Hand-over after the visit to the instrument assembler

They move trays of parts between a dozen stations by hand and want a machine to do it. What they need is a six-axis collaborative arm with gripper and camera, riding on an autonomous cart with a roller rack. We would sell about 40 a year. They will pay around 60,000 euros, so parts and labour must stay under 32,000.

- Arm: 12 kg at the tool face, tool included; reach 1,304 mm. Tool face to ISO 9409-1-50-4-M6. It must also fit their benches: four M8 on a 170 mm circle.
- Carriers: 188 mm wide, 220 long, up to 8 kg, with a 40 mm wide grip tab. Station rollers carry them 935 mm above the floor, in two lines 156 mm apart. Stations signal by infrared.
- Doors and lift: at most 750 mm wide, 1,450 long with the arm folded, 280 kg empty.
- Floors: smooth, dry, some dust; 5% ramps, 5 mm sills; 0.8 m/s.
- Supply: 48 V, 600 W on average, 4 hours. A worn battery must come out without lifting off the arm.
- It works standing free. No floor fixings, and nothing may stick out for people to trip on. It must not tip with 12 kg at full reach over any side, even if power fails in mid-move, and the arm must not drop its load.
- People pass on every side, so it must see them. ISO 3691-4 applies to the cart. A stop must be within reach at both ends, and a dead cart must be pushable.

We are a small machine builder with our own machining, sheet-metal and welding shops and assembly. Foundries, moulders, forges, printers, extruders, gear and motor makers, platers and electronics assemblers are all within a day's drive.

**Design reasoning**

**What could tip it**

The hard part is a 1.3 m arm on a cart that may be only 750 mm wide. At full stretch 12 kg asks 12 × 9.81 × 1.30 = 153 N m of the shoulder, and I estimate 120 N m more for the links, so about 273 N m. Outriggers would solve it, but nothing may stick out. So the cart stands on its own weight, with castors as far into the corners as they can swivel. Their outer wheels run 240 mm from the middle.

I put the weight low. The base is a 15 mm steel plate, about 58 kg after its openings, and the 24 kg battery lies on it. Taking 185 kg for the cart without the arm, 185 × 9.81 × 0.24 = 436 N m holds against 273 at rest. A brake stop in mid-swing asks up to 585, though, and at 243 kg the whole cart holds only about 550. So three more plates of the same steel, 8.2 kg each, are bolted onto the base between the castors at the rack's end: 550 + 25 × 9.81 × 0.24 = 609 N m.

The drive wheels need grip, and the usual answer is to press them down with springs. For 450 N on each wheel, the far spring would go on lifting with 450 × 0.485 = 218 N m just when the cart wants to tip. Instead each drive wheel sits on one end of a rocker with a castor on the other. The pivot is 160 mm from the wheel and 226 from the castor. The ballast brings the centre of mass from near the middle about 30 mm toward the rack, so 267 × 9.81 × 416/546 = 1,996 N rests on the two pivots, and 226/386 of it on the wheels, about 580 N each. The rocker turns 3° each way, 8 mm at the wheel, enough for a 5 mm sill. The two castors under the arm are fixed to the frame. All four lock electrically while the arm works, and a sensor in each stem lets them report it only when they trail lengthwise.

With an 8 kg carrier aboard, a 5% ramp with 2% rolling drag needs 275 × 9.81 × 0.07 = 189 N, or 9 N m at each 200 mm wheel; the geared motors give 24 N m for long.

The arm stands 312 mm from the middle toward one end, the rack at the other. With the arm in the middle, its axis would be 317 mm from the rack's centre, half a link away, and it would work folded double. Now that distance is 653 mm.

**Six joints, one design**

A planetary gear with 5 arc minutes of play would let the tool wander 1.9 mm at full reach. Strain wave gears avoid that and leave a hole for the cables. I use one cartridge in three sizes: 32 for base and shoulder, 25 for the elbow, 17 for the wrists. The shoulder's motor gives 3.9 × 101 × 0.77 = 303 N m at the joint; the gear bears 281 on average and 433 at peak. The next smaller gear, at 140, would not hold 273. The elbow carries about 125 N m with the load at the flange, against its 140. The wrists have 51 N m, and 12 kg at √(116.5² + 103²) = 156 mm asks 18. A long tool raises all this, so the controller trades reach for tool length.

Each joint has a spring-applied brake on the motor shaft: 3.8 × 101 = 384 N m at the shoulder and 2.4 × 101 = 242 at the elbow. The base lifts nothing and must not turn the cart, so it has a weaker one: 2 × 101 = 202 N m.

For the links I weigh four ways. Milling from solid turns most of a 600 mm billet into chips. Tube with bonded ends adds joints to align. Die-casting tools never pay at 40 or 80 pieces a year. That leaves A356 sand castings, each on one core, eight per arm from six patterns, machined only at seats and ends, save the foot, which is turned all over. Walls of 4 mm and more fill well in sand; at the shoulder's peak the upper arm stays under 15 MPa.

Links join by a spigot or hub in a socket, held by radial countersunk screws. At base and shoulder there are twelve M5, each taking 433 / 0.064 / 12 = 564 N. A dowel in an open slot clocks them. Caps and lids are sintered nylon, which needs no tool. Hubs are turned from C45, motor cases from 6061, motor shafts from 42CrMo4. Felt at the seams and foam under the caps keep out dust.

Power and CAN run from board to board through the hollow shafts, as loose fine-stranded wires held on both sides of each joint. A full turn at the shoulder is taken by 160 mm, 2,250° per metre, near what such wire bears.

**Cart and rack**

Four posts and two rails of 40 × 40 × 3 tube stand on the base plate. Two cross beams carry the arm through an 8 mm aluminium deck and a 15 mm adapter plate, on M10 bolts at 180 mm. Tilted over a diagonal with 433 N m, one bolt sees 433 / 0.255 = 1,700 N, less about 110 N for the arm's weight. Foot and deck take the adapter's dowels in one hole and one slot, so any arm fits any cart. The skin is 1.5 mm steel: two rolled end shells and two lift-off doors.

Two safety scanners stand outside opposite corners, each seeing 270°, behind steel guards. They set the width at 677 mm. A flush scanner would lose part of its view to the skin.

The rack is 20 mm slotted profile with two bought roller tracks, whose rollers top out at 935.5 mm. The guides are 192 mm apart. End stops and a sprung pin shut the carrier in; two sensors see it, and an infrared head talks to the station. The fingers close from 80 to 30 mm. At 140 N and a friction of 0.2 they pull with 56 N, while an 8 kg carrier drags with about 4.

**Building and mending it**

The frame is welded and coated first. Then come rockers, castors, ballast, battery tray, the electronics shelf slid in from the end, shells, scanners, deck and adapter. The pack slides in from the side against its far strap, the near strap follows, and the rack goes on. Joint cartridges are built on the bench. Each length of cable is laid while its link is open, then the cartridge is slid over the free end and the housing over that. A worn joint is changed as a cartridge. A worn pack comes out through the near door once one strap is off.

**Against the brief**

- Payload 12 kg: not yet shown at full reach. With its centre at the tool face the shoulder carries 273 of its 281 N m, but 120 of that is my estimate, so the links have to be weighed; if they ask more than 281 − 153 = 128 N m, they must be made lighter. Further out the load costs reach. By friction this gripper lifts just 56 / 9.81 = 5.7 kg, and less in quick moves, so heavier carriers stay on the rollers. Even lighter ones could slip, so a ledge at each fingertip, 5 mm deep and 4 mm thick, goes under the tab. Whether the tab leaves room for it beneath is to be tried on a carrier. Whether the arm must ever lift 8 kg has to be asked of the buyer; by friction alone that takes a gripper of over 8 × 9.81 / 0.4 = 196 N. With the tool on top of 12 kg I estimate 294 N m, over the gear's 281, so reach is cut there.
- Reach: met. With the tool turned inward its face is √(1,302.5² + 71²) = 1,304 mm from the base axis.
- Tool face: met, four M6 on 50 mm and a 63 mm spigot. Bench circle: met, four M8 on 170 mm. Carrier: met, 188 mm between guides 192 apart, 220 in the 226 from pin to stops. Roller height: met, 935.5 mm for 935. Infrared link: the head is there; whether it suits their stations' signal has to be tried.
- Width 677 mm of 750, length about 1,290 of 1,450 with the arm folded: met.
- Mass: to be weighed. Without ballast I estimate 220 kg, perhaps 243 as drawn. Three plates bring 243 to 267 kg; should it be 220, six bring it to 269, and there is room for them. A larger pack would add 6, so 267 + 6 = 273 of the 280 allowed, with little to spare.
- Speed: met, 10 rad/s × 0.1 m = 1 m/s. Ramp: met by the sum above. Sills: to be tested.
- 48 V: met. 4 hours: missed as soon as the pack ages, as a new one gives 48 × 50 / 600 = 4.0 h with no reserve. It must start with 600 × 4 / 48 / 0.8 = 62.5 Ah, to last down to 80%. Built no denser than this one, such a pack would be a quarter higher and meet the shelf. Either the shelf rises 53 mm with all that is wired on it, or a denser pack is found; that has to be worked out, and the model has the 50 Ah pack.
- Battery change: met, as the 146 mm wide pack passes between drive wheel and post, 165 mm apart.
- Load held without power: met at the joints, 384 N m against 294, 242 against 138 and, at the wrists, 81 against about 24. The gripper's motor has a brake too, but in a brake stop friction may not hold the carrier. That hangs on the ledges; if the tab has no room for them, the gripper must be a stronger one.
- Tipping: met at rest. A brake stop in mid-swing: missed toward the rack. There the cart turns on the rockers' pivots, and 267 × 9.81 × (0.16 − 0.03) = 340 N m hold it, enough for the 273 at rest but not for 545. It would rock back until the rockers meet their stops at 3°, with the castors under the arm up to 546 × sin 3° = 29 mm off the floor. Without the ballast it would be 243 × 9.81 × 0.16 = 381 N m, too little as well. So the rockers must be locked to the frame while the arm works; then the rack's castors hold the cart, with at least 267 × 9.81 × (0.368 − 0.03) = 885 N m. How to lock them at whatever angle the floor gives them has to be worked out; the model doesn't have it, and it holds up the release. Over the arm's end a brake stop is met, as 267 × 9.81 × (0.368 + 0.03) = 1,042 N m hold the cart. Sideways, a brake stop in mid-swing is to be tested, and is the thinnest margin once the rockers are locked. I estimate 545 N m at 60° of elevation and, briefly, 585 at 80°, against the 609 that hold the cart with its ballast. It also relies on docking straight, so that the castors lock trailing lengthwise. Swivelled inward, their wheels would stand 40 mm nearer the middle and hold 609 − 267 × 9.81 × 0.04 = 504 N m, too little, so their sensors bar the arm until the cart has docked again. Whether that signal is safe enough belongs to the tests under ISO 3691-4.
- No floor fixings: met. Nothing to trip on: missed at two corners, where the scanner guards stand 45 mm beyond side and end. Base, deck and skin must grow 45 mm on every side, to the guards' line, and be squarer at these corners; at the scanners' height a groove all round, back to the present skin's line, keeps their view. Wheels, castors and posts stay where they are, clear of the scanners' view and mounts. This adds about 25 kg, for which the ballast then comes out. How the groove runs through shells and doors has to be worked out; the model doesn't have it, and it holds up the release.
- Sliding: the locked wheels hold about 450 N m at a friction of 0.6, even without the ballast, but less on a slick floor. A brake like the shoulder's, with 384 N m, would turn the cart under 0.6 × 384 / 450 = 0.51. The base's 202 N m slips only under 0.6 × 202 / 450 = 0.27. A second dowel in its hub, for which only the foot has a slot, keeps that cartridge out of the shoulder, where it would let the arm fall.
- Seeing people, ISO 3691-4: to be tested. The joints have no torque sensors, so contact force is judged from motor current, which is coarser. They have no hard stops either; the controller guards the ranges. Until tests clear it, the scanners must keep the arm still with anyone in reach.
- Stops at both ends: missed, as at 465 mm above the floor, under the usual 600, one has to bend for them. They must go higher, onto the rack and a post at the arm's end, low enough for the arm to turn over it. Where that post stands clear of the arm, and how both leads come up through the deck, has to be worked out; the model doesn't have it, and it holds up the release. Pushing a dead cart: not shown. Castors and wheel motors have hand releases, but one has to reach past the frame's posts for the castors' knobs, and at the arm's end the pack leaves only 10 mm beside the posts, so the hand must come over the shelf. Unless a trial shows that it gets there, the knobs need pulls led to the doors.
- Dust: to be tested, as is the cable's life.
- Cost: not costed; parts and labour must be priced against the 32,000 euros before release. Sand castings, one joint design, printed caps, rockers without springs and bought gears, motors and tracks serve it.

design.py (build123d, millimetres) builds the pieces and their assembly, and ends with product, the parts list, where each made piece names the folder of its shop programs. Its other words: bodies: what moves as one, the first standing still; joins: how the copies of a body hold; joints: a tree, each at 0 in the pose drawn; stops: copies that meet at the end of a range; couples: gears, screws, belts and cables; rolls: how it runs on the floor; order: each copy with the way it comes from, and how far; show: about six seconds of the product at work; along: threaded on before the wire is fixed; yearly: how many are made in a year; spec: the ratings, loads, sizes and flows of such a product; drives: what moves each axis; tools: tool points with their payload; unit: two parts of one bought reducer or screw; harnesses: wires and cables with their ends, holds and runs, cut to length. Part 1 of 5:

FILE: design.py
"""Six-axis collaborative arm (12 kg, 1304 mm) with gripper and camera, on an autonomous cart with a roller rack."""

import functools
import math
from dataclasses import dataclass
from typing import NamedTuple

from build123d import *


ADD, CUT = Mode.ADD, Mode.SUBTRACT
UP, DOWN = (0, 0, 1), (0, 0, -1)
FLIP, HALF_TURN = Rot(180, 0, 0), Rot(0, 0, 180)

# ---- Screws and fits
PITCH = {2.5: 0.45, 3: 0.5, 4: 0.7, 5: 0.8, 6: 1, 8: 1.25, 10: 1.5, 16: 2}
TAP_DRILL = {2.5: 2.05, 3: 2.5, 4: 3.3, 5: 4.2, 6: 5, 8: 6.8, 10: 8.5, 16: 14}
CLEAR = {2.5: 2.9, 3: 3.4, 4: 4.5, 5: 5.5, 6: 6.6, 8: 9, 10: 11}
HEAD = {2.5: 4.5, 3: 5.5, 4: 7, 5: 8.5, 6: 10, 8: 13, 10: 16}
SUNK_HEAD = 2.24  # ISO 10642: head across, in thread diameters
SLIP = 0.04  # off a spigot that slides into its bore
COLLAR_PLAY = 0.12  # off a hub, spigot or flange in a casting's milled bore
SPIGOT_RELIEF = 0.3  # under the end of a link's spigot, so that the link's shoulder alone seats on the collar
STRETCH = 0.98  # a soft ring's bore against its seat
BOND = 0.06  # off a seat that is bonded
TIGHT = 0.01  # on a journal, k5, and on a dowel, m6
SNUG = 0.02  # the play of the motor's pilot in the gear, and of the front bearing in its seat
REAMING = 0.2  # left by the drill
LEAD_IN = 0.5
WALL, STOCK = 4, 2  # cast wall, and machining stock on it
FACED_OVER = 10  # a barrel's ends are faced so far beyond its skin
HEAD_BELOW = 0.3  # radial screw heads lie so far under their collar
DOWELS = {3: (4, 8), 4: (5, 10), 5: (6, 12)}  # across and long, by the screws that they stand between
SLOT_PLAY = 0.1  # of a seam's dowel in its collar's slot, which leaves the screws free to centre


# ---- Joint modules
@dataclass(frozen=True)
class Collar:
    """The socket at a link's end: a hub or spigot goes in, is clocked by its dowel in an open slot, and is held and driven by radial countersunk screws"""
    outer: float  # the link's skin
    collar_d: float
    hub_d: float
    collar_h: float
    radial_z: float
    m: float
    count: int

    @property
    def throat(self):
        return self.hub_d - 6

    @property
    def ring_bore(self):
        return math.floor(STRETCH * self.collar_d * 2) / 2

    @property
    def dowel(self):
        return DOWELS[self.m]

    @property
    def slot_z(self):
        return self.radial_z - self.dowel[0] / 2 - 0.5


@dataclass(frozen=True)
class Size(Collar):
    """One size of joint. z runs from the driven link's face (0) toward the cap; the branch points along +x."""
    gear: int
    gap: float  # the seam
    axis_z: float  # of the branch
    branch: float
    rim: float
    cap_h: float
    lid_d: float
    gear_d: float  # this and all that follow
    race_d: float
    spline_d: float
    pitch_d: float
    case_pcd: float
    hub_pcd: float
    hub_t: float
    gear_top: float
    flange_t: float
    ledge_t: float
    stator_d: float
    rotor_d: float
    stator_h: float
    shield_t: float
    journal: float
    bearing_d: float
    bearing_h: float
    seal_d: float
    seal_h: float
    tube_d: float
    shaft_bore: float
    brake_d: float
    brake_h: float
    radial_screw: float
    hub_screw: float
    case_screw: float
    shell_screw: float

    bore = property(lambda s: s.outer - 2 * WALL)
    case_d = property(lambda s: s.stator_d + 12)
    ledge_bore = property(lambda s: s.case_d + 2)
    pillar_pcd = property(lambda s: s.stator_d + 6)
    brake_pcd = property(lambda s: s.brake_d - 6)
    board_d = property(lambda s: s.stator_d + 14)
    lead_hole = property(lambda s: s.m + 4)  # in the end shield, for the motor's leads
    stub_d = property(lambda s: s.journal - 1)  # both ends of the motor shaft, each with two flats
    flats = property(lambda s: s.journal - 2)
    rotor_bore = property(lambda s: s.journal + 3)
    ledge_z = property(lambda s: s.gear_top + s.flange_t)
    ledge_top = property(lambda s: s.ledge_z + s.ledge_t)
    shaft_z = property(lambda s: s.hub_t + 1)
    wave_top = property(lambda s: s.collar_h + 4)
    floor_z = property(lambda s: s.gear_top - PILOT_H + CASE_FLOOR)  # of the motor case
    front_z = property(lambda s: s.floor_z - s.bearing_h)
    seal_z = property(lambda s: s.front_z - s.seal_h - 1)
    stator_z = property(lambda s: s.floor_z + WINDING_GAP)
    stator_top = property(lambda s: s.stator_z + s.stator_h)
    shield_z = property(lambda s: s.stator_top + WINDING_GAP)
    case_top = property(lambda s: s.shield_z + SHIELD_SPIGOT)
    brake_z = property(lambda s: s.case_top + s.shield_t)
    rear_z = property(lambda s: s.brake_z - 1.5 - WAVE_FITTED - s.bearing_h)
    brake_top = property(lambda s: s.brake_z + s.brake_h)
    brake_hub_z = property(lambda s: s.brake_z + 0.5)  # the shaft's shoulder under the brake's hub
    brake_hub_flats = property(lambda s: s.stub_d + 3)
    pilot_rim_d = property(lambda s: s.brake_d + 3)  # of the end shield's rim and the reader's skirt, which both fit over the brake
    shaft_top = property(lambda s: s.brake_top + 3)
    reader_top = property(lambda s: s.brake_top + 6.5)
    tube_seat = property(lambda s: s.tube_d - 0.5)
    tube_z = property(lambda s: s.hub_t - s.tube_d)  # its seat in the hub is as long as the tube is thick
    neck_h = property(lambda s: TUBE_STOP - s.tube_z)
    tube_top = property(lambda s: s.brake_top + 10)
    motor_ring_z = property(lambda s: s.brake_top + AIR_GAP)  # each magnet ring stands on a shoulder
    motor_ring_bore = property(lambda s: s.stub_d - 1.4)
    output_ring_z = property(lambda s: s.reader_top + AIR_GAP)
    output_ring_bore = property(lambda s: s.tube_d - 0.6)
    board_z = property(lambda s: s.brake_top + 13)
    grip_top = property(lambda s: s.board_z + BUS_GRIP_H)
    boss_z = property(lambda s: s.board_z + BOARD_T + TOP_PILLAR)


LARGE = Size(outer=150, collar_d=141, hub_d=128, collar_h=19, radial_z=11.5, m=5, count=12, gear=32, gap=4, axis_z=86, branch=88, rim=159, cap_h=11, lid_d=118,
             gear_d=142, race_d=114, spline_d=110, pitch_d=81, case_pcd=129, hub_pcd=100, hub_t=6, gear_top=49, flange_t=9, ledge_t=7,
             stator_d=100, rotor_d=68, stator_h=41, shield_t=5, journal=25, bearing_d=37, bearing_h=7, seal_d=33, seal_h=4, tube_d=18, shaft_bore=20, brake_d=86, brake_h=16,
             radial_screw=12, hub_screw=30, case_screw=20, shell_screw=30)
MEDIUM = Size(outer=116, collar_d=109, hub_d=99, collar_h=16, radial_z=10, m=4, count=9, gear=25, gap=4, axis_z=62, branch=0, rim=138, cap_h=11, lid_d=94,
              gear_d=110, race_d=88, spline_d=85, pitch_d=64, case_pcd=99, hub_pcd=77, hub_t=6, gear_top=40, flange_t=8, ledge_t=6,
              stator_d=76, rotor_d=52, stator_h=34, shield_t=5, journal=20, bearing_d=32, bearing_h=7, seal_d=28, seal_h=4, tube_d=12, shaft_bore=15, brake_d=64, brake_h=16,
              radial_screw=10, hub_screw=25, case_screw=20, shell_screw=25)
SMALL = Size(outer=87, collar_d=79, hub_d=71, collar_h=12, radial_z=7.5, m=3, count=12, gear=17, gap=3, axis_z=58, branch=58.5, rim=116, cap_h=11, lid_d=69,
             gear_d=80, race_d=63, spline_d=60, pitch_d=43, case_pcd=71, hub_pcd=54, hub_t=5, gear_top=31, flange_t=6, ledge_t=5,
             stator_d=50, rotor_d=34, stator_h=30, shield_t=5, journal=15, bearing_d=24, bearing_h=5, seal_d=21, seal_h=3, tube_d=10, shaft_bore=11, brake_d=42, brake_h=11,
             radial_screw=8, hub_screw=20, case_screw=16, shell_screw=20)
FORE = Collar(outer=102, collar_d=95, hub_d=85, collar_h=18, radial_z=9, m=4, count=8)
WINDING, WINDING_GAP = 3, 1  # end turns of a stator, and the room beyond them
CASE_FLOOR, NOSE_WALL, SHIELD_SPIGOT = 3, 4, 2.5  # the motor case under the stator and round the front bearing; the end shield's length in it
ROTOR_RIM, ROTOR_HUB, ROTOR_WEB = 6, 3, 6  # magnets with their iron, and the hub and web that carry them
MOTOR_LEAD_IN = 0.3  # on a stator's stack and in a rotor's bore
HAT_T, PILOT_H = 3, 1.5  # the flexspline's flange; the pilots of motor case, brake and reader
WAVE_FREE, WAVE_FITTED, WAVE_STRIP = 3, 2, (1.8, 0.3)  # the wave washer's heights, and its strip
AIR_GAP, TUBE_STOP = 0.5, 1  # at each encoder ring; the lip in the hub that the cable tube stands on
TUBE_PRESS, TUBE_PLAY = 0.05, 0.15  # the cable tube in its hub, and in its bush: more than the 0.12 of all the pilots between the two
FELT_GRIP = 0.6  # off the bore of the felt that is stretched onto the tube
FLATS_PLAY = 0.12  # off a motor shaft's flats, which are bonded into the wave generator and the brake's hub
DISC_PLAY = 0.06  # of a brake's disc on the hexagon of its hub
BUS_GRIP_H, BUS_TIE = 18, 4  # the post above a drive board, and its tie below the top
HUB_SCREWS, HOUSING_SCREWS = 16, 12  # the gear's two screw circles, whose friction carries the torque
SEAM_SQUEEZE = 1  # of a seam's felt, a fifth to a quarter
CAP_FOAM, CAP_GAP, LID_FOAM, LID_GAP, LID_SEAT = 3, 2, 1.5, 1, 2  # both gaskets are squeezed by a third
BOARD_T, PILLAR_STUD, TOP_PILLAR, BOSS_FLOOR, LID_T = 1.6, 10, 10, 3, 2
PILLAR_ANGLE, HOOK_ANGLE = 60, 30
PLUG_ANGLE = {"branch": 0, "motor": 105, "tube": 180, "brake": 228, "encoder": 268, "tool": 315, "tube data": 292, "branch data": 325}  # where each lead meets a drive board
PLUG_REF = {"tube": "J1", "branch": "J2", "motor": "J3", "brake": "J4", "encoder": "J5", "tool": "J6", "tube data": "J7", "branch data": "J8"}
BUNDLE = {"main": 5.2, "wrist": 4, "tool": 2.1, "data": 1.8}  # the three gauges of the bus, and its twisted pair, across
SHOULDER_SLANT, WRIST_SLANT = 9, 8  # of the caps

# ---- Links
SHOULDER_HEIGHT, UPPER_ARM, FOREARM, ELBOW_OFFSET, TOOL_REACH = 185, 615, 571, 116.5, 103
FOOT_D, FOOT_RIM, FOOT_FLARE, FOOT_PCD, FOOT_SEAT = 200, 20, 62, 170, 18
FOOT_H = SHOULDER_HEIGHT - LARGE.axis_z
FOOT_DOWEL, FOOT_DOWEL_UP = (8, 30), 8  # two, pressed through the adapter plate, stand in the foot above it and in the deck below
FOOT_SLOT = (10, 8.06)  # foot and deck take one dowel in a reamed hole and the other in this slot, which points at the hole
ELBOW_LEG, ELBOW_REACH = ELBOW_OFFSET - MEDIUM.axis_z, 72
UPPER_LENGTH, FORE_LENGTH = UPPER_ARM - LARGE.branch, FOREARM - ELBOW_REACH  # from the barrel's axis to the floor of the collar that takes the spigot
UPPER_TUBE, FORE_TUBE = (110, 122, 62), (83, 92, 60)  # across at the barrel, across at the flare, length of the flare
FLANGE_H, FLANGE_ROOM, PORT_Z = TOOL_REACH - SMALL.axis_z, 31, -23
PORT_LENGTH = 10  # of the sockets' and the button's threads
PORTS = {"gripper": 0, "camera": 90, "button": -90}  # round the tool flange
TOOL_PCD, TOOL_SPIGOT, TOOL_RECESS, TOOL_STEP = 50, 63, 31.5, 6  # ISO 9409-1-50-4-M6
TOOL_BOARD_D, TOOL_BOARD_PCD, TOOL_BOARD_LIFT, TOOL_PLUG_R = 58, 50, 3, 12
POSE = (84, 206, 68, 107, 87, 0)  # each housing against its output, J1 to J6

# ---- Gripper and camera, from the tool face: z outward, x toward the camera
GRIP_X, GRIP_Y, TOOL_PLATE_T, GRIP_BODY, GRIP_HEAD = 60, 96, 15, 66, 92
GRIP_COVER, GUIDE_SCREW_PITCH = (50, 44), 16
GRIP_BOLTS, GRIP_SEAT = (46, 80), 41
JAW_Y, JAW_T, JAW_TRAVEL, JAW_SCREW_Z, JAW_SCREW_PITCH = 40, 12, 25, 104, 14
FINGER_T, FINGER_Z, FINGER_TIP, FINGER_ROOT_W, FINGER_TIP_W = 10, 94, 172, 34, 19
CAMERA_W, CAMERA_L, CAMERA_TILT, CAMERA_SEAM = 48, 50, 33, 38
BRACKET_T, BRACKET_W, BRACKET_FOOT, BRACKET_RISE, BRACKET_LEG, BRACKET_END, BRACKET_PITCH = 3, 40, 37, 30, 36, 69, 24
BRACKET_SCREW, CAMERA_SCREW = 9, 26  # along the bracket's foot and leg

# ---- Cart
CART_L, CART_W, CART_R, DECK_TOP, DECK_T, SKIN_Z, SKIN_T = 994, 586, 115, 550, 8, 42, 1.5
DECK_Z, DECK_BEVEL = DECK_TOP - DECK_T, 2
ARM_AT, ADAPTER_W, ADAPTER_T, ADAPTER_BOLTS = (312, -127), 210, 15, 180
BASE_SOCKET = 20  # M20 x 1.5, in the adapter plate


# ---- Features that many pieces share
class Drilled(NamedTuple):
    """A drilled hole; tap is the thread's diameter, sink the countersink's, ream the reamer's."""
    at: tuple
    along: tuple
    d: float
    depth: float
    tap: float = 0
    tap_depth: float = 0
    sink: float = 0
    pitch: float = 0
    ream: float = 0


def polar(r, angle, z=0):
    return (r * math.cos(math.radians(angle)), r * math.sin(math.radians(angle)), z)


def circle_of(pcd, count, z, start=0):
    return [polar(pcd / 2, start + 360 * k / count, z) for k in range(count)]


def grid_of(dx, dy, z, centre=(0, 0)):
    return [(centre[0] + i * dx / 2, centre[1] + j * dy / 2, z) for i in ((-1, 1) if dx else (0,)) for j in ((-1, 1) if dy else (0,))]


def point(frame, at):
    return tuple((frame * Pos(*at)).position)


def way(frame, along):
    return tuple((frame * Pos(*along)).position - frame.position)


def tapped(places, along, m, depth):
    return [Drilled(at, along, TAP_DRILL[m], depth + 2 * PITCH[m], m, depth) for at in places]


def cleared(places, along, m, depth, sunk=False):
    return [Drilled(at, along, CLEAR[m], depth + 1, sink=SUNK_HEAD * m * sunk) for at in places]


def plain(places, along, d, depth):
    return [Drilled(at, along, d, depth) for at in places]


def reamed(places, along, d, depth):
    return [Drilled(at, along, d - REAMING, depth, ream=d) for at in places]


def half_section(points, plane=Plane.XZ):
    with BuildSketch(plane) as section:
        Polygon(*points, align=None)
    return section.sketch


def ring(d, bore, z0, z1, mode=ADD):
    revolve(half_section([(bore / 2, z0), (d / 2, z0), (d / 2, z1), (bore / 2, z1)]), Axis.Z, mode=mode)


def block(length, width, z0, z1, at=(0, 0), r=0, mode=ADD):
    with BuildSketch(Plane.XY.offset(z0)) as plan:
        with Locations(at):
            RectangleRounded(length, width, r) if r else Rectangle(length, width)
    extrude(plan.sketch, z1 - z0, mode=mode)


def rods(places, along, d, length, mode=ADD):
    with Locations(*[Plane(at, z_dir=along).location for at in places]):
        Cylinder(d / 2, length, align=(Align.CENTER, Align.CENTER, Align.MIN), mode=mode)


def hexagon(flats, z0, z1, mode=ADD):
    with BuildSketch(Plane.XY.offset(z0)) as plan:
        RegularPolygon(flats / 2, 6, major_radius=False)
    extrude(plan.sketch, z1 - z0, mode=mode)


def drill(holes):
    """Holes with their countersinks, threads at the major diameter, and the drill's point."""
    cutters = []
    for hole in holes:
        r = (hole.ream or hole.d) / 2
        mouth = [(hole.tap / 2, 0), (hole.tap / 2, hole.tap_depth), (r, hole.tap_depth)] if hole.tap else [(hole.sink / 2, 0), (r, hole.sink / 2 - r)] if hole.sink else [(r, 0)]
        section = half_section([(0, 0), *mouth, (r, hole.depth), (0, hole.depth + 0.6 * r)])
        cutters.append(Plane(hole.at, z_dir=hole.along).location * Solid.revolve(section.face(), 360, Axis.Z))
    if cutters:
        add(cutters, mode=CUT)


# ---- Collars and spigots
KEY_TURN = Rot(0, 0, 90)  # from the seam's dowel to a second one, which keeps the base's cartridge with its weaker brake out of the shoulder

def branch_frame(s, length=None):
    return Pos(length or s.branch, 0, s.axis_z) * Rot(0, 90, 0)


def radial_places(c, d):
    """Frames round a collar, z pointing outward."""
    return [Rot(0, 0, (k + 0.5) * 360 / c.count) * Pos(d / 2, 0, c.radial_z) * Rot(0, 90, 0) for k in range(c.count)]


def dowel_place(c, d):
    return Pos(d / 2, 0, c.radial_z) * Rot(0, 90, 0)


def dowel_slot(c, frame=Location()):
    w, h = (c.dowel[0] + SLOT_PLAY) / 2, c.collar_h
    section = half_section([(-w, c.slot_z), (w, c.slot_z), (w, h - LEAD_IN), (w + LEAD_IN, h), (-w - LEAD_IN, h), (-w, h - LEAD_IN)], Plane.YZ)
    extrude(frame * section, c.outer / 2, way(frame, (1, 0, 0)), mode=CUT)


def collar_holes(c, frame=Location()):
    sink, depth = SUNK_HEAD * c.m + 2 * HEAD_BELOW, (c.collar_d - c.hub_d) / 2 + 1
    return [Drilled(point(frame * at, (0, 0, 0)), way(frame * at, DOWN), CLEAR[c.m], depth, sink=sink) for at in radial_places(c, c.collar_d)]


def dowel_holes(c, depth, frame=Location()):
    """The dowel is pressed down onto a step, from which a vent runs on."""
    (across, length), seat = c.dowel, frame * dowel_place(c, c.hub_d)
    mouth, inward = [point(seat, (0, 0, 0))], way(seat, DOWN)
    return [*plain(mouth, inward, across - 2, depth), *reamed(mouth, inward, across, length + HEAD_BELOW - (c.collar_d - c.hub_d) / 2)]


def spigot_holes(c, depth, frame=Location()):
    return [*(hole for at in radial_places(c, c.hub_d) for hole in tapped([point(frame * at, (0, 0, 0))], way(frame * at, DOWN), c.m, depth)),
            *dowel_holes(c, depth, frame)]


def collar_section(c):
    """From the bore's floor over the top to the link's face."""
    r0, r1, h = c.hub_d / 2, c.collar_d / 2, c.collar_h
    return [(r0, 0), (r0, h - LEAD_IN), (r0 + LEAD_IN, h), (r1 - 0.3, h), (r1, h - 0.3), (r1, 0)]


def turn_about(frame, points, mode=ADD):
    revolve(frame * half_section(points), Axis(frame.position, way(frame, UP)), mode=mode)


# ---- Cast housings and links
def rim_plane(s, slant):
    return Plane(Pos(0, 0, s.rim) * Rot(0, -slant, 0))


def blend(part, radius):
    """Rounds the crease where a branch meets its barrel."""
    fillet([e for e in part.edges() if e.geom_type == GeomType.BSPLINE], radius)


@functools.cache
def tee_skin(s):
    """Barrel, longer than it is left, and a branch that widens a little toward its seam."""
    with BuildPart() as skin:
        with Locations(Pos(0, 0, -20) * HALF_TURN):
            Cylinder(s.outer / 2, s.rim + 55, align=(Align.CENTER, Align.CENTER, Align.MIN))
        turn_about(branch_frame(s), [(0, -s.branch), (0.47 * s.outer, -s.branch), (s.outer / 2, 0), (0, 0)])
        blend(skin, s.outer / 12)
    return skin.part


def spigot_frame(s, length):
    """The collar that a link's spigot goes into, seen from the link."""
    return branch_frame(s, length) * Rot(0, 180, 0)


def tube_section(c, length, tube):
    top, waist, flare = tube
    with BuildSketch(Plane.XZ) as section:
        with BuildLine():
            taper = Line((top / 2, length), (waist / 2, c.collar_h + flare))
            bell = TangentArc(taper @ 1, (c.outer / 2, c.collar_h), tangent=taper % 1)
            Polyline(bell @ 1, (0, c.collar_h), (0, length), taper @ 0)
        make_face()
    return section.sketch


@functools.cache
def link_skin(s, c, length, tube):
    """Barrel, longer than it is left, and a tapered tube that flares toward its band."""
    end = spigot_frame(s, length)
    with BuildPart() as skin:
        with Locations(Pos(0, 0, -20) * HALF_TURN):
            Cylinder(s.outer / 2, s.rim + 55, align=(Align.CENTER, Align.CENTER, Align.MIN))
        revolve(end * tube_section(c, length, tube), Axis(end.position, way(end, UP)))
        blend(skin, 5)
    return skin.part


def cored_room(s, frame, side_room):
    """What the core leaves hollow: the barrel with its ledge, and the branch, which opens into it above the ledge"""
    ledge_r, skirt_r = s.ledge_bore / 2 - STOCK, s.gear_d / 2 - STOCK
    with BuildPart() as room:
        turn_about(frame, side_room)
        ring(s.outer + 1, 0, -20, s.ledge_top + 6, CUT)
        turn_about(HALF_TURN, [(0, -20), (skirt_r, -20), (skirt_r, s.ledge_z - 2 * STOCK), (skirt_r - STOCK, s.ledge_z - STOCK), (ledge_r, s.ledge_z - STOCK),
                               (ledge_r, s.ledge_top + STOCK), (s.bore / 2 - 2, s.ledge_top + STOCK), (s.bore / 2, s.ledge_top + 4), (s.bore / 2, s.rim + 35), (0, s.rim + 35)])
    return room.part


@functools.cache
def tee_room(s):
    return cored_room(s, branch_frame(s), [(0, -s.branch), (0.47 * s.outer - WALL, -s.branch), (s.outer / 2 - WALL - 1, -16), (s.throat / 2, -4), (s.throat / 2, 30), (0, 30)])


def spigot_bore(c):
    return c.hub_d - 4 * c.m - 1


@functools.cache
def link_room(s, c, length, tube):
    top, waist, flare = tube
    return cored_room(s, spigot_frame(s, length), [(0, -10), (spigot_bore(c) / 2, -10), (spigot_bore(c) / 2, c.collar_h), (c.outer / 2 - 11, c.collar_h + 14),
                                                   (waist / 2 - WALL, c.collar_h + flare - 10), (top / 2 - WALL, length), (0, length)])


def screw_seat_d(s):
    return s.case_pcd + HEAD[s.m] + 1


def machine_barrel(s, slant):
    """Both ends faced, the gear's bore, the ledge's bore, its two faces and its screw circle."""
    rim = rim_plane(s, slant)
    rods([rim.origin], rim.z_dir, s.outer + 2 * FACED_OVER, 60, CUT)
    rods([(0, 0, s.gap)], DOWN, s.outer + 2 * FACED_OVER, 30, CUT)
    r = s.gear_d / 2
    turn_about(HALF_TURN, [(0, s.gap), (r + LEAD_IN, s.gap), (r, s.gap + LEAD_IN), (r, s.ledge_z), (0, s.ledge_z)], CUT)
    ring(s.ledge_bore, 0, s.ledge_z, s.ledge_top, CUT)
    ring(screw_seat_d(s), 0, s.ledge_top, s.ledge_top + 4, CUT)
    rods(circle_of(s.case_pcd, HOUSING_SCREWS, s.ledge_z), UP, CLEAR[s.m], s.ledge_t, CUT)


def tee_housing(s, slant):
    skin, room = tee_skin(s), tee_room(s)
    with BuildPart() as housing:
        add(skin)
        turn_about(branch_frame(s), collar_section(s))
        add(room, mode=CUT)
        machine_barrel(s, slant)
        dowel_slot(s, branch_frame(s))
        drill(collar_holes(s, branch_frame(s)))
    return housing.part


def link_holes(s, c, length):
    return spigot_holes(c, (c.hub_d - spigot_bore(c)) / 2 + 2, spigot_frame(s, length) * (HALF_TURN if c is LARGE else Location()))


def long_link(s, c, length, tube):
    skin, room, r = link_skin(s, c, length, tube), link_room(s, c, length, tube), (c.hub_d - COLLAR_PLAY) / 2
    with BuildPart() as link:
        add(skin)
        turn_about(spigot_frame(s, length), [(0, SPIGOT_RELIEF), (r - LEAD_IN, SPIGOT_RELIEF), (r, SPIGOT_RELIEF + LEAD_IN), (r, c.collar_h), (0, c.collar_h)])
        add(room, mode=CUT)
        machine_barrel(s, 0)
        drill(link_holes(s, c, length))
    return link.part


def make_shoulder_housing():
    return tee_housing(LARGE, SHOULDER_SLANT)


def make_wrist_housing():
    return tee_housing(SMALL, WRIST_SLANT)


def make_upper_arm():
    return long_link(MEDIUM, LARGE, UPPER_LENGTH, UPPER_TUBE)


def make_forearm():
    return long_link(SMALL, FORE, FORE_LENGTH, FORE_TUBE)


ELBOW_END = Pos(ELBOW_REACH, 0, -ELBOW_LEG) * Rot(0, 90, 0)


@functools.cache
def elbow_body(hollow=False):
    """A bend through round sections, from J3's seam to the forearm's band; hollow gives the room inside."""
    walls = (0, 7, 4.5, 4.5, 4.5, 4.5, 4.5, 7, 0)
    sections = []
    for k, wall in enumerate(walls):
        t = k / (len(walls) - 1)
        across, down = polar(1 + 0.015 * math.sin(math.pi * t) ** 2, 90 * t)[:2]
        back = Vector(ELBOW_REACH - (ELBOW_REACH + MEDIUM.outer / 2) * across, 0, -(ELBOW_LEG + FORE.outer / 2) * down)
        crook = Vector(MEDIUM.outer / 2 + (ELBOW_REACH - MEDIUM.outer / 2) * t * t, 0, -(ELBOW_LEG - FORE.outer / 2) * t * (2 - t))
        r = (back - crook).length / 2
        if hollow:
            r = r - wall if wall else (FORE if k else MEDIUM).throat / 2
        sections.append(Wire.make_circle(r, Plane((back + crook) / 2, x_dir=crook - back, z_dir=(crook - back).cross(Vector(0, -1, 0)))))
    return Solid.make_loft(sections)


def elbow_holes():
    return collar_holes(MEDIUM) + collar_holes(FORE, ELBOW_END)


def make_elbow():
    with BuildPart() as elbow:
        add(elbow_body())
        add(elbow_body(True), mode=CUT)
        turn_about(Location(), collar_section(MEDIUM))
        turn_about(ELBOW_END, collar_section(FORE))
        dowel_slot(MEDIUM)
        dowel_slot(FORE, ELBOW_END)
        drill(elbow_holes())
    return elbow.part


# ---- Turned links
FOOT_ARC = 48  # radius of the flare
FOOT_INSIDE = [(LARGE.throat / 2, -6), (69, -14), (69, -FOOT_H + 1), (70, -FOOT_H)]
FOOT_BOLTS = circle_of(FOOT_PCD, 4, FOOT_SEAT - FOOT_H, 45)
FOOT_POCKET = 15
FOOT_DOWEL_DEPTH = FOOT_DOWEL_UP + 2
FOOT_DOWEL_HOLES = reamed([(-FOOT_PCD / 2, 0, -FOOT_H)], UP, FOOT_DOWEL[0], FOOT_DOWEL_DEPTH)


def foot_slot(centre=(0, 0)):
    with BuildSketch() as slot:
        with Locations((centre[0] + FOOT_PCD / 2, centre[1])):
            SlotOverall(*FOOT_SLOT)
    return slot.sketch


def foot_flare():
    return RadiusArc((FOOT_D / 2, FOOT_RIM - FOOT_H), (LARGE.outer / 2, FOOT_FLARE - FOOT_H), FOOT_ARC).edge()


def make_foot():
    with BuildPart() as foot:
        with BuildSketch(Plane.XZ):
            with BuildLine():
                Polyline((LARGE.outer / 2, FOOT_FLARE - FOOT_H), (LARGE.outer / 2, -1.5), (LARGE.outer / 2 - 1.5, 0), *collar_section(LARGE)[::-1], (LARGE.throat / 2, 0),
                                *FOOT_INSIDE, (FOOT_D / 2 - 1, -FOOT_H), (FOOT_D / 2, 1 - FOOT_H), (FOOT_D / 2, FOOT_RIM - FOOT_H))
                foot_flare()
            make_face()
        revolve(axis=Axis.Z)
        rods(FOOT_BOLTS, UP, FOOT_POCKET, FOOT_FLARE, CUT)
        rods(FOOT_BOLTS, DOWN, CLEAR[8], FOOT_SEAT, CUT)
        dowel_slot(LARGE)
        dowel_slot(LARGE, KEY_TURN)
        extrude(Pos(0, 0, -FOOT_H) * foot_slot(), FOOT_DOWEL_DEPTH, mode=CUT)
        drill(collar_holes(LARGE) + FOOT_DOWEL_HOLES)
    return foot.part


FLANGE_OUTSIDE = [(TOOL_SPIGOT / 2 - LEAD_IN, -FLANGE_H), ((TOOL_SPIGOT - SLIP) / 2, LEAD_IN - FLANGE_H), ((TOOL_SPIGOT - SLIP) / 2, TOOL_STEP - FLANGE_H),
                  (SMALL.outer / 2 - 2, TOOL_STEP - FLANGE_H), (SMALL.outer / 2, TOOL_STEP + 2 - FLANGE_H), (SMALL.outer / 2, 0)]
FLANGE_RECESS = [(TOOL_RECESS / 2 + LEAD_IN, -FLANGE_H), (TOOL_RECESS / 2, LEAD_IN - FLANGE_H), (TOOL_RECESS / 2, TOOL_STEP - FLANGE_H), (0, TOOL_STEP - FLANGE_H)]
FLANGE_INSIDE = [(SMALL.throat / 2, 0), (SMALL.throat / 2, -FLANGE_ROOM), (0, -FLANGE_ROOM)]
PORT_THREAD = {"gripper": (8, 0.5), "camera": (8, 0.5), "button": (12, 0.75)}
TOOL_DOWEL = Drilled((-TOOL_PCD / 2, 0, -FLANGE_H), UP, 6, 8)


def flange_holes():
    ports = [Drilled(polar(SMALL.outer / 2, PORTS[name], PORT_Z), polar(-1, PORTS[name]), d - pitch, 15, d, 13.5, pitch=pitch) for name, (d, pitch) in PORT_THREAD.items()]
    return [*collar_holes(SMALL), *ports, *tapped(circle_of(TOOL_PCD, 4, -FLANGE_H, 45), UP, 6, 9.6), *tapped(circle_of(TOOL_BOARD_PCD, 2, -FLANGE_ROOM, 90), DOWN, 3, 7)]


def make_tool_flange():
    with BuildPart() as flange:
        revolve(half_section([*FLANGE_RECESS[::-1], *FLANGE_OUTSIDE, *collar_section(SMALL)[::-1], *FLANGE_INSIDE]), Axis.Z)
        dowel_slot(SMALL)
        drill([*flange_holes(), TOOL_DOWEL])
    return flange.part


def hub_outlines(s):
    r, h, neck, seat = (s.hub_d - COLLAR_PLAY) / 2, s.collar_h, s.tube_d / 2 + 3, s.tube_seat / 2
    return ([(r - LEAD_IN, h), (r, h - LEAD_IN), (r, LEAD_IN), (r - LEAD_IN, 0), (neck, 0), (neck, LEAD_IN - s.neck_h), (neck - LEAD_IN, -s.neck_h)],
            [(s.spline_d / 2 + LEAD_IN, h), (s.spline_d / 2, h - LEAD_IN), (s.spline_d / 2, s.hub_t), (seat + 0.3, s.hub_t), (seat, s.hub_t - 0.3),
             (seat, s.tube_z), (s.tube_d / 2 - 1, s.tube_z), (s.tube_d / 2 - 1, -s.neck_h)])


def hub_holes(s):
    depth = (s.hub_d - s.spline_d) / 2 + 2
    return cleared(circle_of(s.hub_pcd, HUB_SCREWS, 0), UP, s.m, s.hub_t) + spigot_holes(s, depth) + (dowel_holes(s, depth, KEY_TURN) if s is LARGE else [])


def case_outlines(s):
    """Front bearing and seal sit in a nose inside the flexspline, which leaves the case's whole depth to the stator."""
    r, seat, nose = (s.gear_d - COLLAR_PLAY) / 2, s.stator_z + WINDING, s.bearing_d / 2 + NOSE_WALL
    pilot, pilot_z = (s.race_d - SNUG) / 2, s.gear_top - PILOT_H
    return ([(s.case_d / 2 - LEAD_IN, s.case_top), (s.case_d / 2, s.case_top - LEAD_IN), (s.case_d / 2, s.ledge_z), (r - LEAD_IN, s.ledge_z), (r, s.ledge_z - LEAD_IN),
             (r, s.gear_top), (pilot, s.gear_top), (pilot, pilot_z + 0.3), (pilot - 0.3, pilot_z), (nose, pilot_z), (nose, s.seal_z + LEAD_IN), (nose - LEAD_IN, s.seal_z)],
            [(s.stator_d / 2 + LEAD_IN, s.case_top), (s.stator_d / 2, s.case_top - LEAD_IN), (s.stator_d / 2, seat), (s.stator_d / 2 - 1, seat), (s.stator_d / 2 - 1, s.floor_z),
             (s.bearing_d / 2 + 0.3, s.floor_z), ((s.bearing_d + SNUG) / 2, s.floor_z - 0.3), ((s.bearing_d + SNUG) / 2, s.front_z), (s.seal_d / 2, s.front_z), (s.seal_d / 2, s.seal_z)])


def case_screw_places(s, z):
    return circle_of(s.case_pcd, 3, z, 180 / HOUSING_SCREWS)


def pillar_places(s, z):
    return circle_of(s.pillar_pcd, 3, z, PILLAR_ANGLE)


def case_holes(s):
    return [*cleared(circle_of(s.case_pcd, HOUSING_SCREWS, s.gear_top), UP, s.m, s.flange_t), *cleared(case_screw_places(s, s.ledge_z), DOWN, s.m, s.flange_t, sunk=True),
            *tapped(pillar_places(s, s.case_top), DOWN, 3, 7)]


def shield_outlines(s):
    """The rear bearing slides in its seat under the wave washer until its retaining compound has set. A rim centres the brake."""
    r, spigot, seat, floor = s.case_d / 2, (s.stator_d - SNUG) / 2, (s.bearing_d + SLIP) / 2, s.rear_z + s.bearing_h + WAVE_FITTED
    boss, rim, pilot, top = s.bearing_d / 2 + 2.5, s.pilot_rim_d / 2, s.brake_d / 2, s.brake_z + PILOT_H
    return ([(boss, s.rear_z), (boss, s.shield_z), (spigot - LEAD_IN, s.shield_z), (spigot, s.shield_z + LEAD_IN), (spigot, s.case_top), (r, s.case_top), (r, s.brake_z), (rim, s.brake_z), (rim, top)],
            [(s.bearing_d / 2 + 0.3, s.rear_z), (seat, s.rear_z + 0.3), (seat, floor), (s.journal / 2 + 1, floor), (s.journal / 2 + 1, s.brake_z), (pilot, s.brake_z), (pilot, top - 0.3), (pilot + 0.3, top)])


def lead_radius(s):
    """Where the motor's leads rise from its winding."""
    return s.stator_d / 2 - s.m + 1


def shield_holes(s):
    through = s.brake_z - s.shield_z
    return [*cleared(pillar_places(s, s.brake_z), DOWN, 3, s.shield_t), *tapped(circle_of(s.brake_pcd, 3, s.brake_z, 45), DOWN, 2.5, through + 1),
            Drilled(polar(lead_radius(s), PLUG_ANGLE["motor"], s.brake_z + PILOT_H), DOWN, s.lead_hole, through + PILOT_H + 1)]


def shaft_outline(s):
    """From the wave generator's end: stub, seal and bearing journal, collar, rotor seat, journal, shoulder and stub for the brake's hub, seat for the encoder's ring."""
    stub, journal, seat, collar_z = (s.stub_d - SLIP) / 2, (s.journal + TIGHT) / 2, (s.rotor_bore - BOND) / 2, s.stator_z + WINDING
    ring_seat = (s.motor_ring_bore - SNUG) / 2
    return [(stub - 0.3, s.shaft_z), (stub, s.shaft_z + 0.3), (stub, s.wave_top), (journal - 0.2, s.wave_top), (journal, s.wave_top + LEAD_IN), (journal, s.floor_z), (seat - 0.2, s.floor_z),
            (seat - 0.2, collar_z - 3), (seat + 2, collar_z - 3), (seat + 2, collar_z), (seat, collar_z), (seat, s.rear_z - 0.3), (seat - 0.3, s.rear_z), (journal, s.rear_z),
            (journal, s.brake_hub_z - LEAD_IN), (journal - 0.2, s.brake_hub_z), (stub, s.brake_hub_z), (stub, s.motor_ring_z), (ring_seat, s.motor_ring_z),
            (ring_seat, s.shaft_top - 0.3), (ring_seat - 0.3, s.shaft_top)]


def shaft_flats(s):
    return [(s.shaft_z, s.wave_top - 1), (s.shaft_top, s.brake_hub_z)]


def turned(outlines, holes):
    outside, inside = outlines
    with BuildPart() as piece:
        revolve(half_section([*outside, *inside[::-1]]), Axis.Z)
        drill(holes)
    return piece.part


def make_output_hub(s):
    return turned(hub_outlines(s), hub_holes(s))


def make_motor_case(s):
    return turned(case_outlines(s), case_holes(s))


def make_end_shield(s):
    return turned(shield_outlines(s), shield_holes(s))


def make_motor_shaft(s):
    with BuildPart() as shaft:
        revolve(half_section([*shaft_outline(s), (s.shaft_bore / 2, s.shaft_top), (s.shaft_bore / 2, s.shaft_z)]), Axis.Z)
        for ends in shaft_flats(s):
            for side in (-1, 1):
                block(s.stub_d, 4, *sorted(ends), at=(0, side * ((s.flats - FLATS_PLAY) / 2 + 2)), mode=CUT)
    return shaft.part


def tube_outlines(s):
    r, seat, foot, bore = (s.tube_d - TUBE_PLAY) / 2, (s.output_ring_bore - SNUG) / 2, (s.tube_seat + TUBE_PRESS) / 2, s.tube_d / 2 - 1
    return ([(seat - 0.3, s.tube_top), (seat, s.tube_top - 0.3), (seat, s.output_ring_z), (r, s.output_ring_z), (r, s.hub_t), (foot, s.hub_t), (foot, s.tube_z + 0.3), (foot - 0.3, s.tube_z)],
            [(bore + 0.2, s.tube_top), (bore, s.tube_top - 0.2), (bore, s.tube_z + 0.2), (bore + 0.2, s.tube_z)])


def make_cable_tube(s):
    return turned(tube_outlines(s), [])


def flat_seals(s):
    """Outside, bore and free thickness of the rings that close a joint against dust."""
    return {"Seam ring": (s.outer - 1, s.ring_bore, s.gap + SEAM_SQUEEZE), "Cap gasket": (s.outer - 2, s.bore - 1, CAP_FOAM), "Lid gasket": (s.lid_d, s.lid_d - 2 * LID_SEAT, LID_FOAM)}


def make_flat_seal(s, name):
    d, bore, t = flat_seals(s)[name]
    return make_ring(d, bore, 0, t)


def make_band(c):
    with BuildPart() as band:
        ring(c.outer, c.ring_bore, 0, c.collar_h)
    return band.part


def plug_radius(s):
    """How far from the axis each connector of a drive board stands."""
    edge = s.board_d / 2 - (9 if s is SMALL else 13)
    own = {"tube": 17, "tube data": 20, "encoder": 25, "tool": 13.5} if s is SMALL else {"tube": 29, "tube data": 16}
    return {**dict.fromkeys(PLUG_ANGLE, edge), "branch data": edge + 3, **own}


PLUG_SERIES = {"tube": "Nano-Fit", "branch": "Nano-Fit", "motor": "VH", "brake": "PH", "encoder": "ZH", "tool": "PicoBlade", "tube data": "GH", "branch data": "GH"}
PINS_ASIDE = {"Nano-Fit": 1.4}  # from the middle of a header with its latch to the middle of its pins


def board_bore(s):
    return 15 if s is SMALL else 20


def tube_gauge(s):
    return "main" if s is LARGE else "wrist"


def make_bus_grip(s):
    """A collar in the board's bore with a saddle on a post. The bus is tied to it as high as the lid allows, so that all its length below takes the twist."""
    r, saddle, waist = board_bore(s) / 2, BUNDLE[tube_gauge(s)] / 2 + 0.1, BUS_GRIP_H - BUS_TIE
    with BuildPart() as grip:
        ring(2 * r - 0.3, 2 * r - 3, 0, BOARD_T)
        ring(2 * r + 2, 2 * r - 3, BOARD_T, BOARD_T + 1.5)
        post = half_section([(r - 1.5, BOARD_T + 1.5), (r + 1, BOARD_T + 1.5), (saddle + 2.5, waist - 2), (saddle + 2.5, waist + 2), (saddle + 3.5, waist + 2), (saddle + 3.5, BUS_GRIP_H),
                             (saddle + 0.6, BUS_GRIP_H), (saddle, waist + 2), (saddle, waist - 2)])
        revolve(Rot(0, 0, -60) * post, Axis.Z, 120)
    return grip.part


def make_drive_board(s):
    with BuildPart() as board:
        ring(s.board_d, board_bore(s), 0, BOARD_T)
        rods(pillar_places(s, 0), UP, 3.2, BOARD_T, CUT)
    return board.part


def make_tool_board():
    with BuildPart() as board:
        ring(TOOL_BOARD_D, 0, 0, BOARD_T)
        rods(circle_of(TOOL_BOARD_PCD, 2, 0, 90), UP, 3.2, BOARD_T, CUT)
    return board.part


# ---- Caps
CAP_THROAT, HOOK_PLAY, BARB, BARB_BACK = 8, 0.2, 0.7, 30  # the wall that the lid's hooks reach behind, how far, and at what slope
PRY_ANGLE, PRY_W = 270, 5  # a notch for a blade, in line with one hook


def make_cap(s, slant):
    """The grey ring that closes a barrel. Three screws draw it onto the pillars, and its gasket onto the rim; the lid hides them."""
    rim, r, lid, h = rim_plane(s, slant), s.outer / 2 - 1, s.lid_d / 2, s.cap_h
    seat = h - LID_T - LID_GAP
    with BuildPart() as cap:
        with BuildSketch(Plane.XY.offset(s.boss_z)):  # bosses and their webs
            with PolarLocations(s.pillar_pcd / 2, 3, PILLAR_ANGLE):
                Circle(4.5)
                Rectangle(6, 5, align=(Align.MIN, Align.CENTER))
        extrude(amount=60)
        split(bisect_by=rim.offset(seat - 0.3), keep=Keep.BOTTOM)
        with BuildSketch(Plane(rim.origin, x_dir=rim.x_dir, z_dir=-rim.y_dir)):
            with BuildLine():
                inside = Polyline((lid + 1.2, h), (lid + 0.3, h), (lid + 0.3, seat), (lid - LID_SEAT, seat), (lid - LID_SEAT, h - CAP_THROAT), (s.bore / 2 - 2.5, h - CAP_THROAT),
                                  (s.bore / 2 - 2.5, -2), (s.bore / 2 - 1, -2), (s.bore / 2 - 0.7, CAP_GAP), (r, CAP_GAP))
                SagittaArc(inside @ 1, inside @ 0, -1.2)
            make_face()
        revolve(axis=Axis(rim.origin, rim.z_dir))
        with BuildSketch(rim.offset(seat)):
            with PolarLocations(lid + 1.6, 1, PRY_ANGLE):
                Rectangle(3, PRY_W)
        extrude(amount=h, mode=CUT)
        rods(pillar_places(s, s.boss_z + BOSS_FLOOR), UP, 6.2, 60, CUT)
        rods(pillar_places(s, s.boss_z), UP, CLEAR[3], BOSS_FLOOR, CUT)
    return cap.part


def make_lid(s):
    """Three hooks hold it with nine times its gasket's push; their backs are ramps, and let go when it is prised."""
    r, hook, depth = s.lid_d / 2, s.lid_d / 2 - LID_SEAT - HOOK_PLAY, CAP_THROAT - LID_T
    back = math.tan(math.radians(BARB_BACK))
    with BuildPart() as lid:
        with BuildSketch(Plane.XZ):
            with BuildLine():
                edge = Polyline((0, LID_T + 1.5), (0, 0), (r, 0), (r, LID_T))
                TangentArc(edge @ 0, edge @ 1, tangent=(1, 0))
            make_face()
        revolve(axis=Axis.Z)
        barb = half_section([(hook - 1, 0), (hook, 0), (hook, back * HOOK_PLAY - depth), (hook + HOOK_PLAY + BARB, -depth - back * BARB), (hook, -depth - 3), (hook - 1, -depth - 3)])
        for k in range(3):
            revolve(Rot(0, 0, HOOK_ANGLE + 120 * k - 6) * barb, Axis.Z, 12)
    return lid.part


def race_section(s, edge, gap):
    """One ring of the crossed roller bearing, from its free edge to the rollers' vee."""
    r, z0, z1 = s.race_d / 2 + gap, s.collar_h + (gap > 0), s.gear_top - HAT_T - (gap < 0)
    mid = (s.collar_h + s.gear_top - HAT_T) / 2
    return half_section([(edge, z0), (r, z0), (r, mid - 2), (r + 2, mid), (r, mid + 2), (r, z1), (edge, z1)])


def outer_race_taps(s):
    z = s.gear_top - HAT_T
    return plain(circle_of(s.case_pcd, HOUSING_SCREWS, z) + case_screw_places(s, z), DOWN, s.m, 3 * s.m)


def inner_race_taps(s):
    return plain(circle_of(s.hub_pcd, HUB_SCREWS, s.collar_h), UP, s.m, 3 * s.m + 1)


def make_outer_race(s):
    with BuildPart() as race:
        revolve(race_section(s, (s.gear_d - SLIP) / 2, 0.02), Axis.Z)
        drill(outer_race_taps(s))
    return race.part


def make_inner_race(s):
    with BuildPart() as race:
        revolve(race_section(s, s.pitch_d / 2 + 2, -0.02), Axis.Z)
        drill(inner_race_taps(s))
    return race.part

def make_circular_spline(s):
    with BuildPart() as spline:
        ring(s.spline_d - SLIP, s.pitch_d + 0.2, s.hub_t, s.collar_h)
        rods(circle_of(s.hub_pcd, HUB_SCREWS, 0), UP, CLEAR[s.m], s.collar_h, CUT)
    return spline.part


def make_flexspline(s):
    r, rim, z = s.pitch_d / 2, (s.gear_d - SLIP) / 2, s.gear_top - HAT_T
    with BuildPart() as hat:
        revolve(half_section([(r - 0.6, s.shaft_z), (r, s.shaft_z), (r, z), (rim, z), (rim, s.gear_top), (s.race_d / 2, s.gear_top), (s.race_d / 2, z + 0.6), (r - 0.6, z + 0.6)]), Axis.Z)
        rods([hole.at for hole in outer_race_taps(s)], UP, CLEAR[s.m], HAT_T, CUT)
    return hat.part


def flatted_bore(s, z0, z1):
    with BuildSketch(Plane.XY.offset(z0)) as bore:
        Circle(s.stub_d / 2)
        Rectangle(s.stub_d + 2, s.flats, mode=Mode.INTERSECT)
    extrude(bore.sketch, z1 - z0, mode=CUT)


def make_wave_generator(s):
    with BuildPart() as cam:
        ring(s.pitch_d - 1.4, 0, s.shaft_z, s.collar_h)
        ring(s.stub_d + 8, 0, s.collar_h, s.wave_top)
        flatted_bore(s, s.shaft_z, s.wave_top)
        ring(s.stub_d, 0, s.wave_top - 1.5, s.wave_top, CUT)
    return cam.part


def make_stator(s):
    with BuildPart() as stator:
        ring(s.stator_d - BOND, s.rotor_d + 1, s.stator_z + WINDING, s.stator_top - WINDING)
        chamfer(stator.edges().filter_by(GeomType.CIRCLE).group_by(SortBy.RADIUS)[-1], MOTOR_LEAD_IN)
        ring(s.stator_d - 3, s.rotor_d + 4, s.stator_z, s.stator_top)
    return stator.part


def make_rotor(s):
    z0, z1, rim, hub = s.stator_z + WINDING, s.stator_top - WINDING, s.rotor_d - 2 * ROTOR_RIM, s.rotor_bore + 2 * ROTOR_HUB
    with BuildPart() as rotor:
        ring(s.rotor_d, s.rotor_bore, z0, z1)
        chamfer(rotor.edges().filter_by(GeomType.CIRCLE).group_by(SortBy.RADIUS)[0], MOTOR_LEAD_IN)
        if rim > hub:
            ring(rim, hub, z0, (z0 + z1 - ROTOR_WEB) / 2, CUT)
            ring(rim, hub, (z0 + z1 + ROTOR_WEB) / 2, z1, CUT)
    return rotor.part


def make_brake(s):
    with BuildPart() as brake:
        ring(s.brake_d - SNUG, s.stub_d + 9, s.brake_z, s.brake_top)
        ring(s.brake_d - 10, 0, s.brake_z + 1.8, s.brake_z + 4.2, CUT)
        rods(circle_of(s.brake_pcd, 3, s.brake_z, 45), UP, CLEAR[2.5], s.brake_h, CUT)
    return brake.part


def make_brake_hub(s):
    with BuildPart() as hub:
        hexagon(s.brake_hub_flats - DISC_PLAY, s.brake_hub_z, s.brake_z + 8)
        flatted_bore(s, s.brake_z, s.brake_top)
    return hub.part


def make_brake_disc(s):
    """It slides on its hub, so that the armature pushes it onto the counter plate and both its faces grip."""
    with BuildPart() as disc:
        ring(s.brake_d - 11, 0, s.brake_z + 2, s.brake_z + 4)
        hexagon(s.brake_hub_flats, s.brake_z, s.brake_top, CUT)
    return disc.part


def make_encoder_reader(s):
    """Reads the motor's magnet ring below it and the output's above it. Its skirt centres it on the brake."""
    with BuildPart() as reader:
        ring(s.pilot_rim_d, s.tube_d + 2, s.brake_top - PILOT_H, s.reader_top)
        ring(s.brake_d, 0, s.brake_top - PILOT_H, s.brake_top, CUT)
        chamfer(reader.edges().group_by(Axis.Z)[0], 0.3)
        ring(s.brake_d - 12, 0, s.brake_top, s.shaft_top + AIR_GAP, CUT)
        rods(circle_of(s.brake_pcd, 3, s.brake_top, 45), UP, CLEAR[2.5], 10, CUT)
    return reader.part


def make_cable_guard(s):
    with BuildPart() as guard:
        ring(s.tube_d + 1, s.tube_d - 3, 0, 1.5)
        ring(s.tube_d - 2 - BOND, s.tube_d - 3, -4, 0)
        fillet(guard.edges().group_by(Axis.Z)[-1].sort_by(SortBy.RADIUS)[0], 1.2)
    return guard.part


def make_ring(d, bore, z0, z1):
    with BuildPart() as piece:
        ring(d, bore, z0, z1)
    return piece.part


def make_shaft_seal(s):
    """At its free size: larger than its seat, and its lip smaller than the journal."""
    z0, z1, lip, r = s.seal_z, s.seal_z + s.seal_h, s.journal / 2 - 0.15, s.seal_d / 2 + 0.1
    with BuildPart() as seal:
        revolve(half_section([(r, z0), (r, z1), (lip + 0.6, z1), (lip, z0 + 0.5), (lip + 0.8, z0 + 0.5), (lip + 1.3, z1 - 1), (r - 1, z1 - 1), (r - 1, z0)]), Axis.Z)
    return seal.part


def make_wave_washer(s):
    """Three waves, drawn 0.2 into the end shield that they press on."""
    r, rise = s.bearing_d / 2 - 1.1, WAVE_FITTED + 0.2 - WAVE_STRIP[1]
    with BuildPart() as washer:
        for start in range(0, 360, 120):
            for angle in range(0, 121, 15):
                z = WAVE_STRIP[1] / 2 + rise * math.sin(math.radians(1.5 * angle)) ** 2
                with BuildSketch(Plane(polar(r, start + angle, z), x_dir=polar(1, start + angle), z_dir=polar(1, start + angle + 90))):
                    Rectangle(*WAVE_STRIP)
            loft(ruled=True)
    return washer.part


def make_tube_felt(s):
    """Keeps the gear's grease from creeping along the cable tube to brake and encoders."""
    return make_ring(s.stub_d + 4, s.tube_d - FELT_GRIP, s.hub_t, s.hub_t + 1.2)


def make_lead_bush(s):
    return make_ring(s.lead_hole - BOND, s.lead_hole - 2, 0, s.shield_t)


def make_motor_magnet(s):
    return make_ring(s.stub_d + 14, s.motor_ring_bore, s.motor_ring_z, s.shaft_top)


def make_output_magnet(s):
    return make_ring(s.stub_d + 14, s.output_ring_bore, s.output_ring_z, s.tube_top - 0.5)


def make_tube_bush(s):
    return make_ring(s.tube_d + 2 - SLIP, s.tube_d, s.shaft_top + AIR_GAP, s.reader_top)


# ---- Standard parts
def make_clinch_nut():
    with BuildPart() as nut:
        ring(7.9, 4, 0, 2)
        ring(CLINCH_HOLE, 4, -0.9, 0)
    return nut.part


RIVET_NUT_D, RIVET_NUT_L, RIVET_NUT_GRIP = 9, 12, 5  # M6, with a flush head


def make_rivet_nut():
    r = RIVET_NUT_D / 2
    with BuildPart() as nut:
        revolve(half_section([(3, -RIVET_NUT_L), (r, -RIVET_NUT_L), (r, -0.5), (r + 0.5, 0), (r - 0.8, 0), (r - 0.8, -RIVET_NUT_GRIP), (3, -RIVET_NUT_GRIP)]), Axis.Z)
    return nut.part


def make_cap_screw(m, length):
    with BuildPart() as screw:
        revolve(half_section([(0, -length), (m / 2, -length), (m / 2, 0), (HEAD[m] / 2, 0), (HEAD[m] / 2, m), (0, m)]), Axis.Z)
        hexagon(0.8 * m, 0.45 * m, m, CUT)
    return screw.part


def make_sunk_screw(m, length):
    with BuildPart() as screw:
        revolve(half_section([(0, -length), (m / 2, -length), (m / 2, (1 - SUNK_HEAD) * m / 2), (SUNK_HEAD * m / 2, 0), (0, 0)]), Axis.Z)
        hexagon(0.63 * m, -0.44 * m, 0, CUT)
    return screw.part


def make_button_screw(m, length):
    with BuildPart() as screw:
        revolve(half_section([(0, -length), (m / 2, -length), (m / 2, 0), (0.95 * m, 0), (0.95 * m, 0.1 * m), (0.8 * m, 0.3 * m), (0.4 * m, 0.55 * m), (0, 0.55 * m)]), Axis.Z)
        hexagon(0.6 * m, 0.2 * m, m, CUT)
    return screw.part


def make_nut(m, flats, height):
    with BuildPart() as nut:
        hexagon(flats, 0, height)
        ring(m, 0, 0, height, CUT)
    return nut.part


def make_dowel(d, length):
    with BuildPart() as dowel:
        ring(d + TIGHT, 0, 0, length)
        chamfer(dowel.edges().filter_by(GeomType.CIRCLE), 0.3)
    return dowel.part


def make_pillar(length, stud):
    with BuildPart() as pillar:
        hexagon(5, 0, length)
        ring(3, 0, -stud, 0)
        ring(3, 0, length - 7, length, CUT)
    return pillar.part


# ---- Bent strips
def fold_frames(run, t):
    """run: flat, angle, flat, ... Frames at the start of each flat: x along it, z off its underside. The inner radius is t."""
    frames = [Location()]
    for flat, angle in zip(run[::2], run[1::2]):
        pivot = 2 * t if angle > 0 else -t
        frames.append(frames[-1] * Pos(flat, 0, pivot) * Rot(0, -angle, 0) * Pos(0, 0, -pivot))
    return frames


class Strip(NamedTuple):
    """Sheet bent along parallel lines; holes are (flat, along it, across it, diameter)."""
    t: float
    width: float
    run: tuple
    holes: tuple = ()
    corner: float = 0

    def on(self, flat, along, across, z=0):
        return fold_frames(self.run, self.t)[flat] * Pos(along, across, z)


def folded(strip):
    t, frames = strip.t, fold_frames(strip.run, strip.t)
    with BuildPart() as sheet:
        for k, (frame, length) in enumerate(zip(frames, strip.run[::2])):
            with BuildSketch(Plane(frame)) as flat:
                Rectangle(length, strip.width, align=(Align.MIN, Align.CENTER))
                if strip.corner and k in (0, len(frames) - 1):
                    fillet(flat.vertices().group_by(Axis.X)[-1 if k else 0], strip.corner)
                for _, along, across, d in (hole for hole in strip.holes if hole[0] == k):
                    with Locations((along, across)):
                        Circle(d / 2, mode=CUT)
            extrude(amount=t)
            if k < len(frames) - 1:
                bend(frame * Pos(length, 0, 0), strip.width, t, strip.run[2 * k + 1])
    return sheet.part


def bend(frame, width, t, angle):
    edge = half_section([(-width / 2, 0), (width / 2, 0), (width / 2, t), (-width / 2, t)], Plane.YZ)
    revolve(frame * edge, Axis(point(frame, (0, 0, 2 * t if angle > 0 else -t)), way(frame, (0, -angle, 0))), abs(angle))


# ---- Gripper and camera
TOOL_PILOT_D, TOOL_PILOT, TOOL_SEAT = TOOL_SPIGOT + SLIP, 3, 8  # the plate's milled recess for the spigot, its depth, and where its screw heads bear
TOOL_BOSS, PINION_D = 72, 8
TOOL_BOLTS = circle_of(TOOL_PCD, 4, TOOL_SEAT, 45)
CAMERA_BRACKET = Strip(BRACKET_T, BRACKET_W, (BRACKET_FOOT, 90, BRACKET_RISE, CAMERA_TILT, BRACKET_LEG), corner=6,
                       holes=tuple((flat, along, side * BRACKET_PITCH / 2, CLEAR[4]) for flat, along in ((0, BRACKET_SCREW), (2, CAMERA_SCREW)) for side in (-1, 1)))
HEAD_TAPS = plain([(GRIP_X / 2, side * BRACKET_PITCH / 2, BRACKET_END - BRACKET_SCREW) for side in (-1, 1)], (-1, 0, 0), 4, 8)
JAW_TAPS = plain([(side * JAW_SCREW_PITCH / 2, JAW_Y, JAW_SCREW_Z) for side in (-1, 1)], (0, -1, 0), 4, 9)
CAMERA_TAPS = plain(grid_of(0, BRACKET_PITCH, 0), UP, 4, 8)
FINGER_L, FINGER_SEAT = FINGER_TIP - FINGER_Z, 5.5
FINGER_OUTLINE = [(0, -FINGER_ROOT_W / 2), (20, -FINGER_ROOT_W / 2), (FINGER_L, -FINGER_TIP_W / 2), (FINGER_L, FINGER_TIP_W / 2), (20, FINGER_ROOT_W / 2), (0, FINGER_ROOT_W / 2)]
FINGER_BOLTS = grid_of(0, JAW_SCREW_PITCH, FINGER_SEAT, (JAW_SCREW_Z - FINGER_Z, 0))
FINGER_LEDGE = (4, 5)  # thick and deep, at the tip: it goes under the carrier's tab


def tool_plate_plan():
    with BuildSketch() as plan:
        RectangleRounded(GRIP_X, GRIP_Y, 4)
        Circle(TOOL_BOSS / 2)
        fillet([v for v in plan.vertices() if abs(math.hypot(v.X, v.Y) - TOOL_BOSS / 2) < 0.01 and abs(v.Y) > 1], 8)
    return plan.sketch


def make_tool_plate():
    with BuildPart() as plate:
        extrude(Pos(0, 0, -TOOL_PILOT) * tool_plate_plan(), TOOL_PLATE_T + TOOL_PILOT)
        ring(TOOL_PILOT_D, 0, -TOOL_PILOT, 0, CUT)  # mates with ISO 9409-1-50-4-M6
        rods(TOOL_BOLTS, UP, 11, TOOL_PLATE_T, CUT)
        rods(TOOL_BOLTS, DOWN, CLEAR[6], TOOL_SEAT, CUT)
        rods([(TOOL_PCD / 2, 0, 0)], UP, 6, TOOL_PLATE_T, CUT)
        rods(grid_of(*GRIP_BOLTS, -TOOL_PILOT), UP, 4, TOOL_PLATE_T + TOOL_PILOT, CUT)
    return plate.part
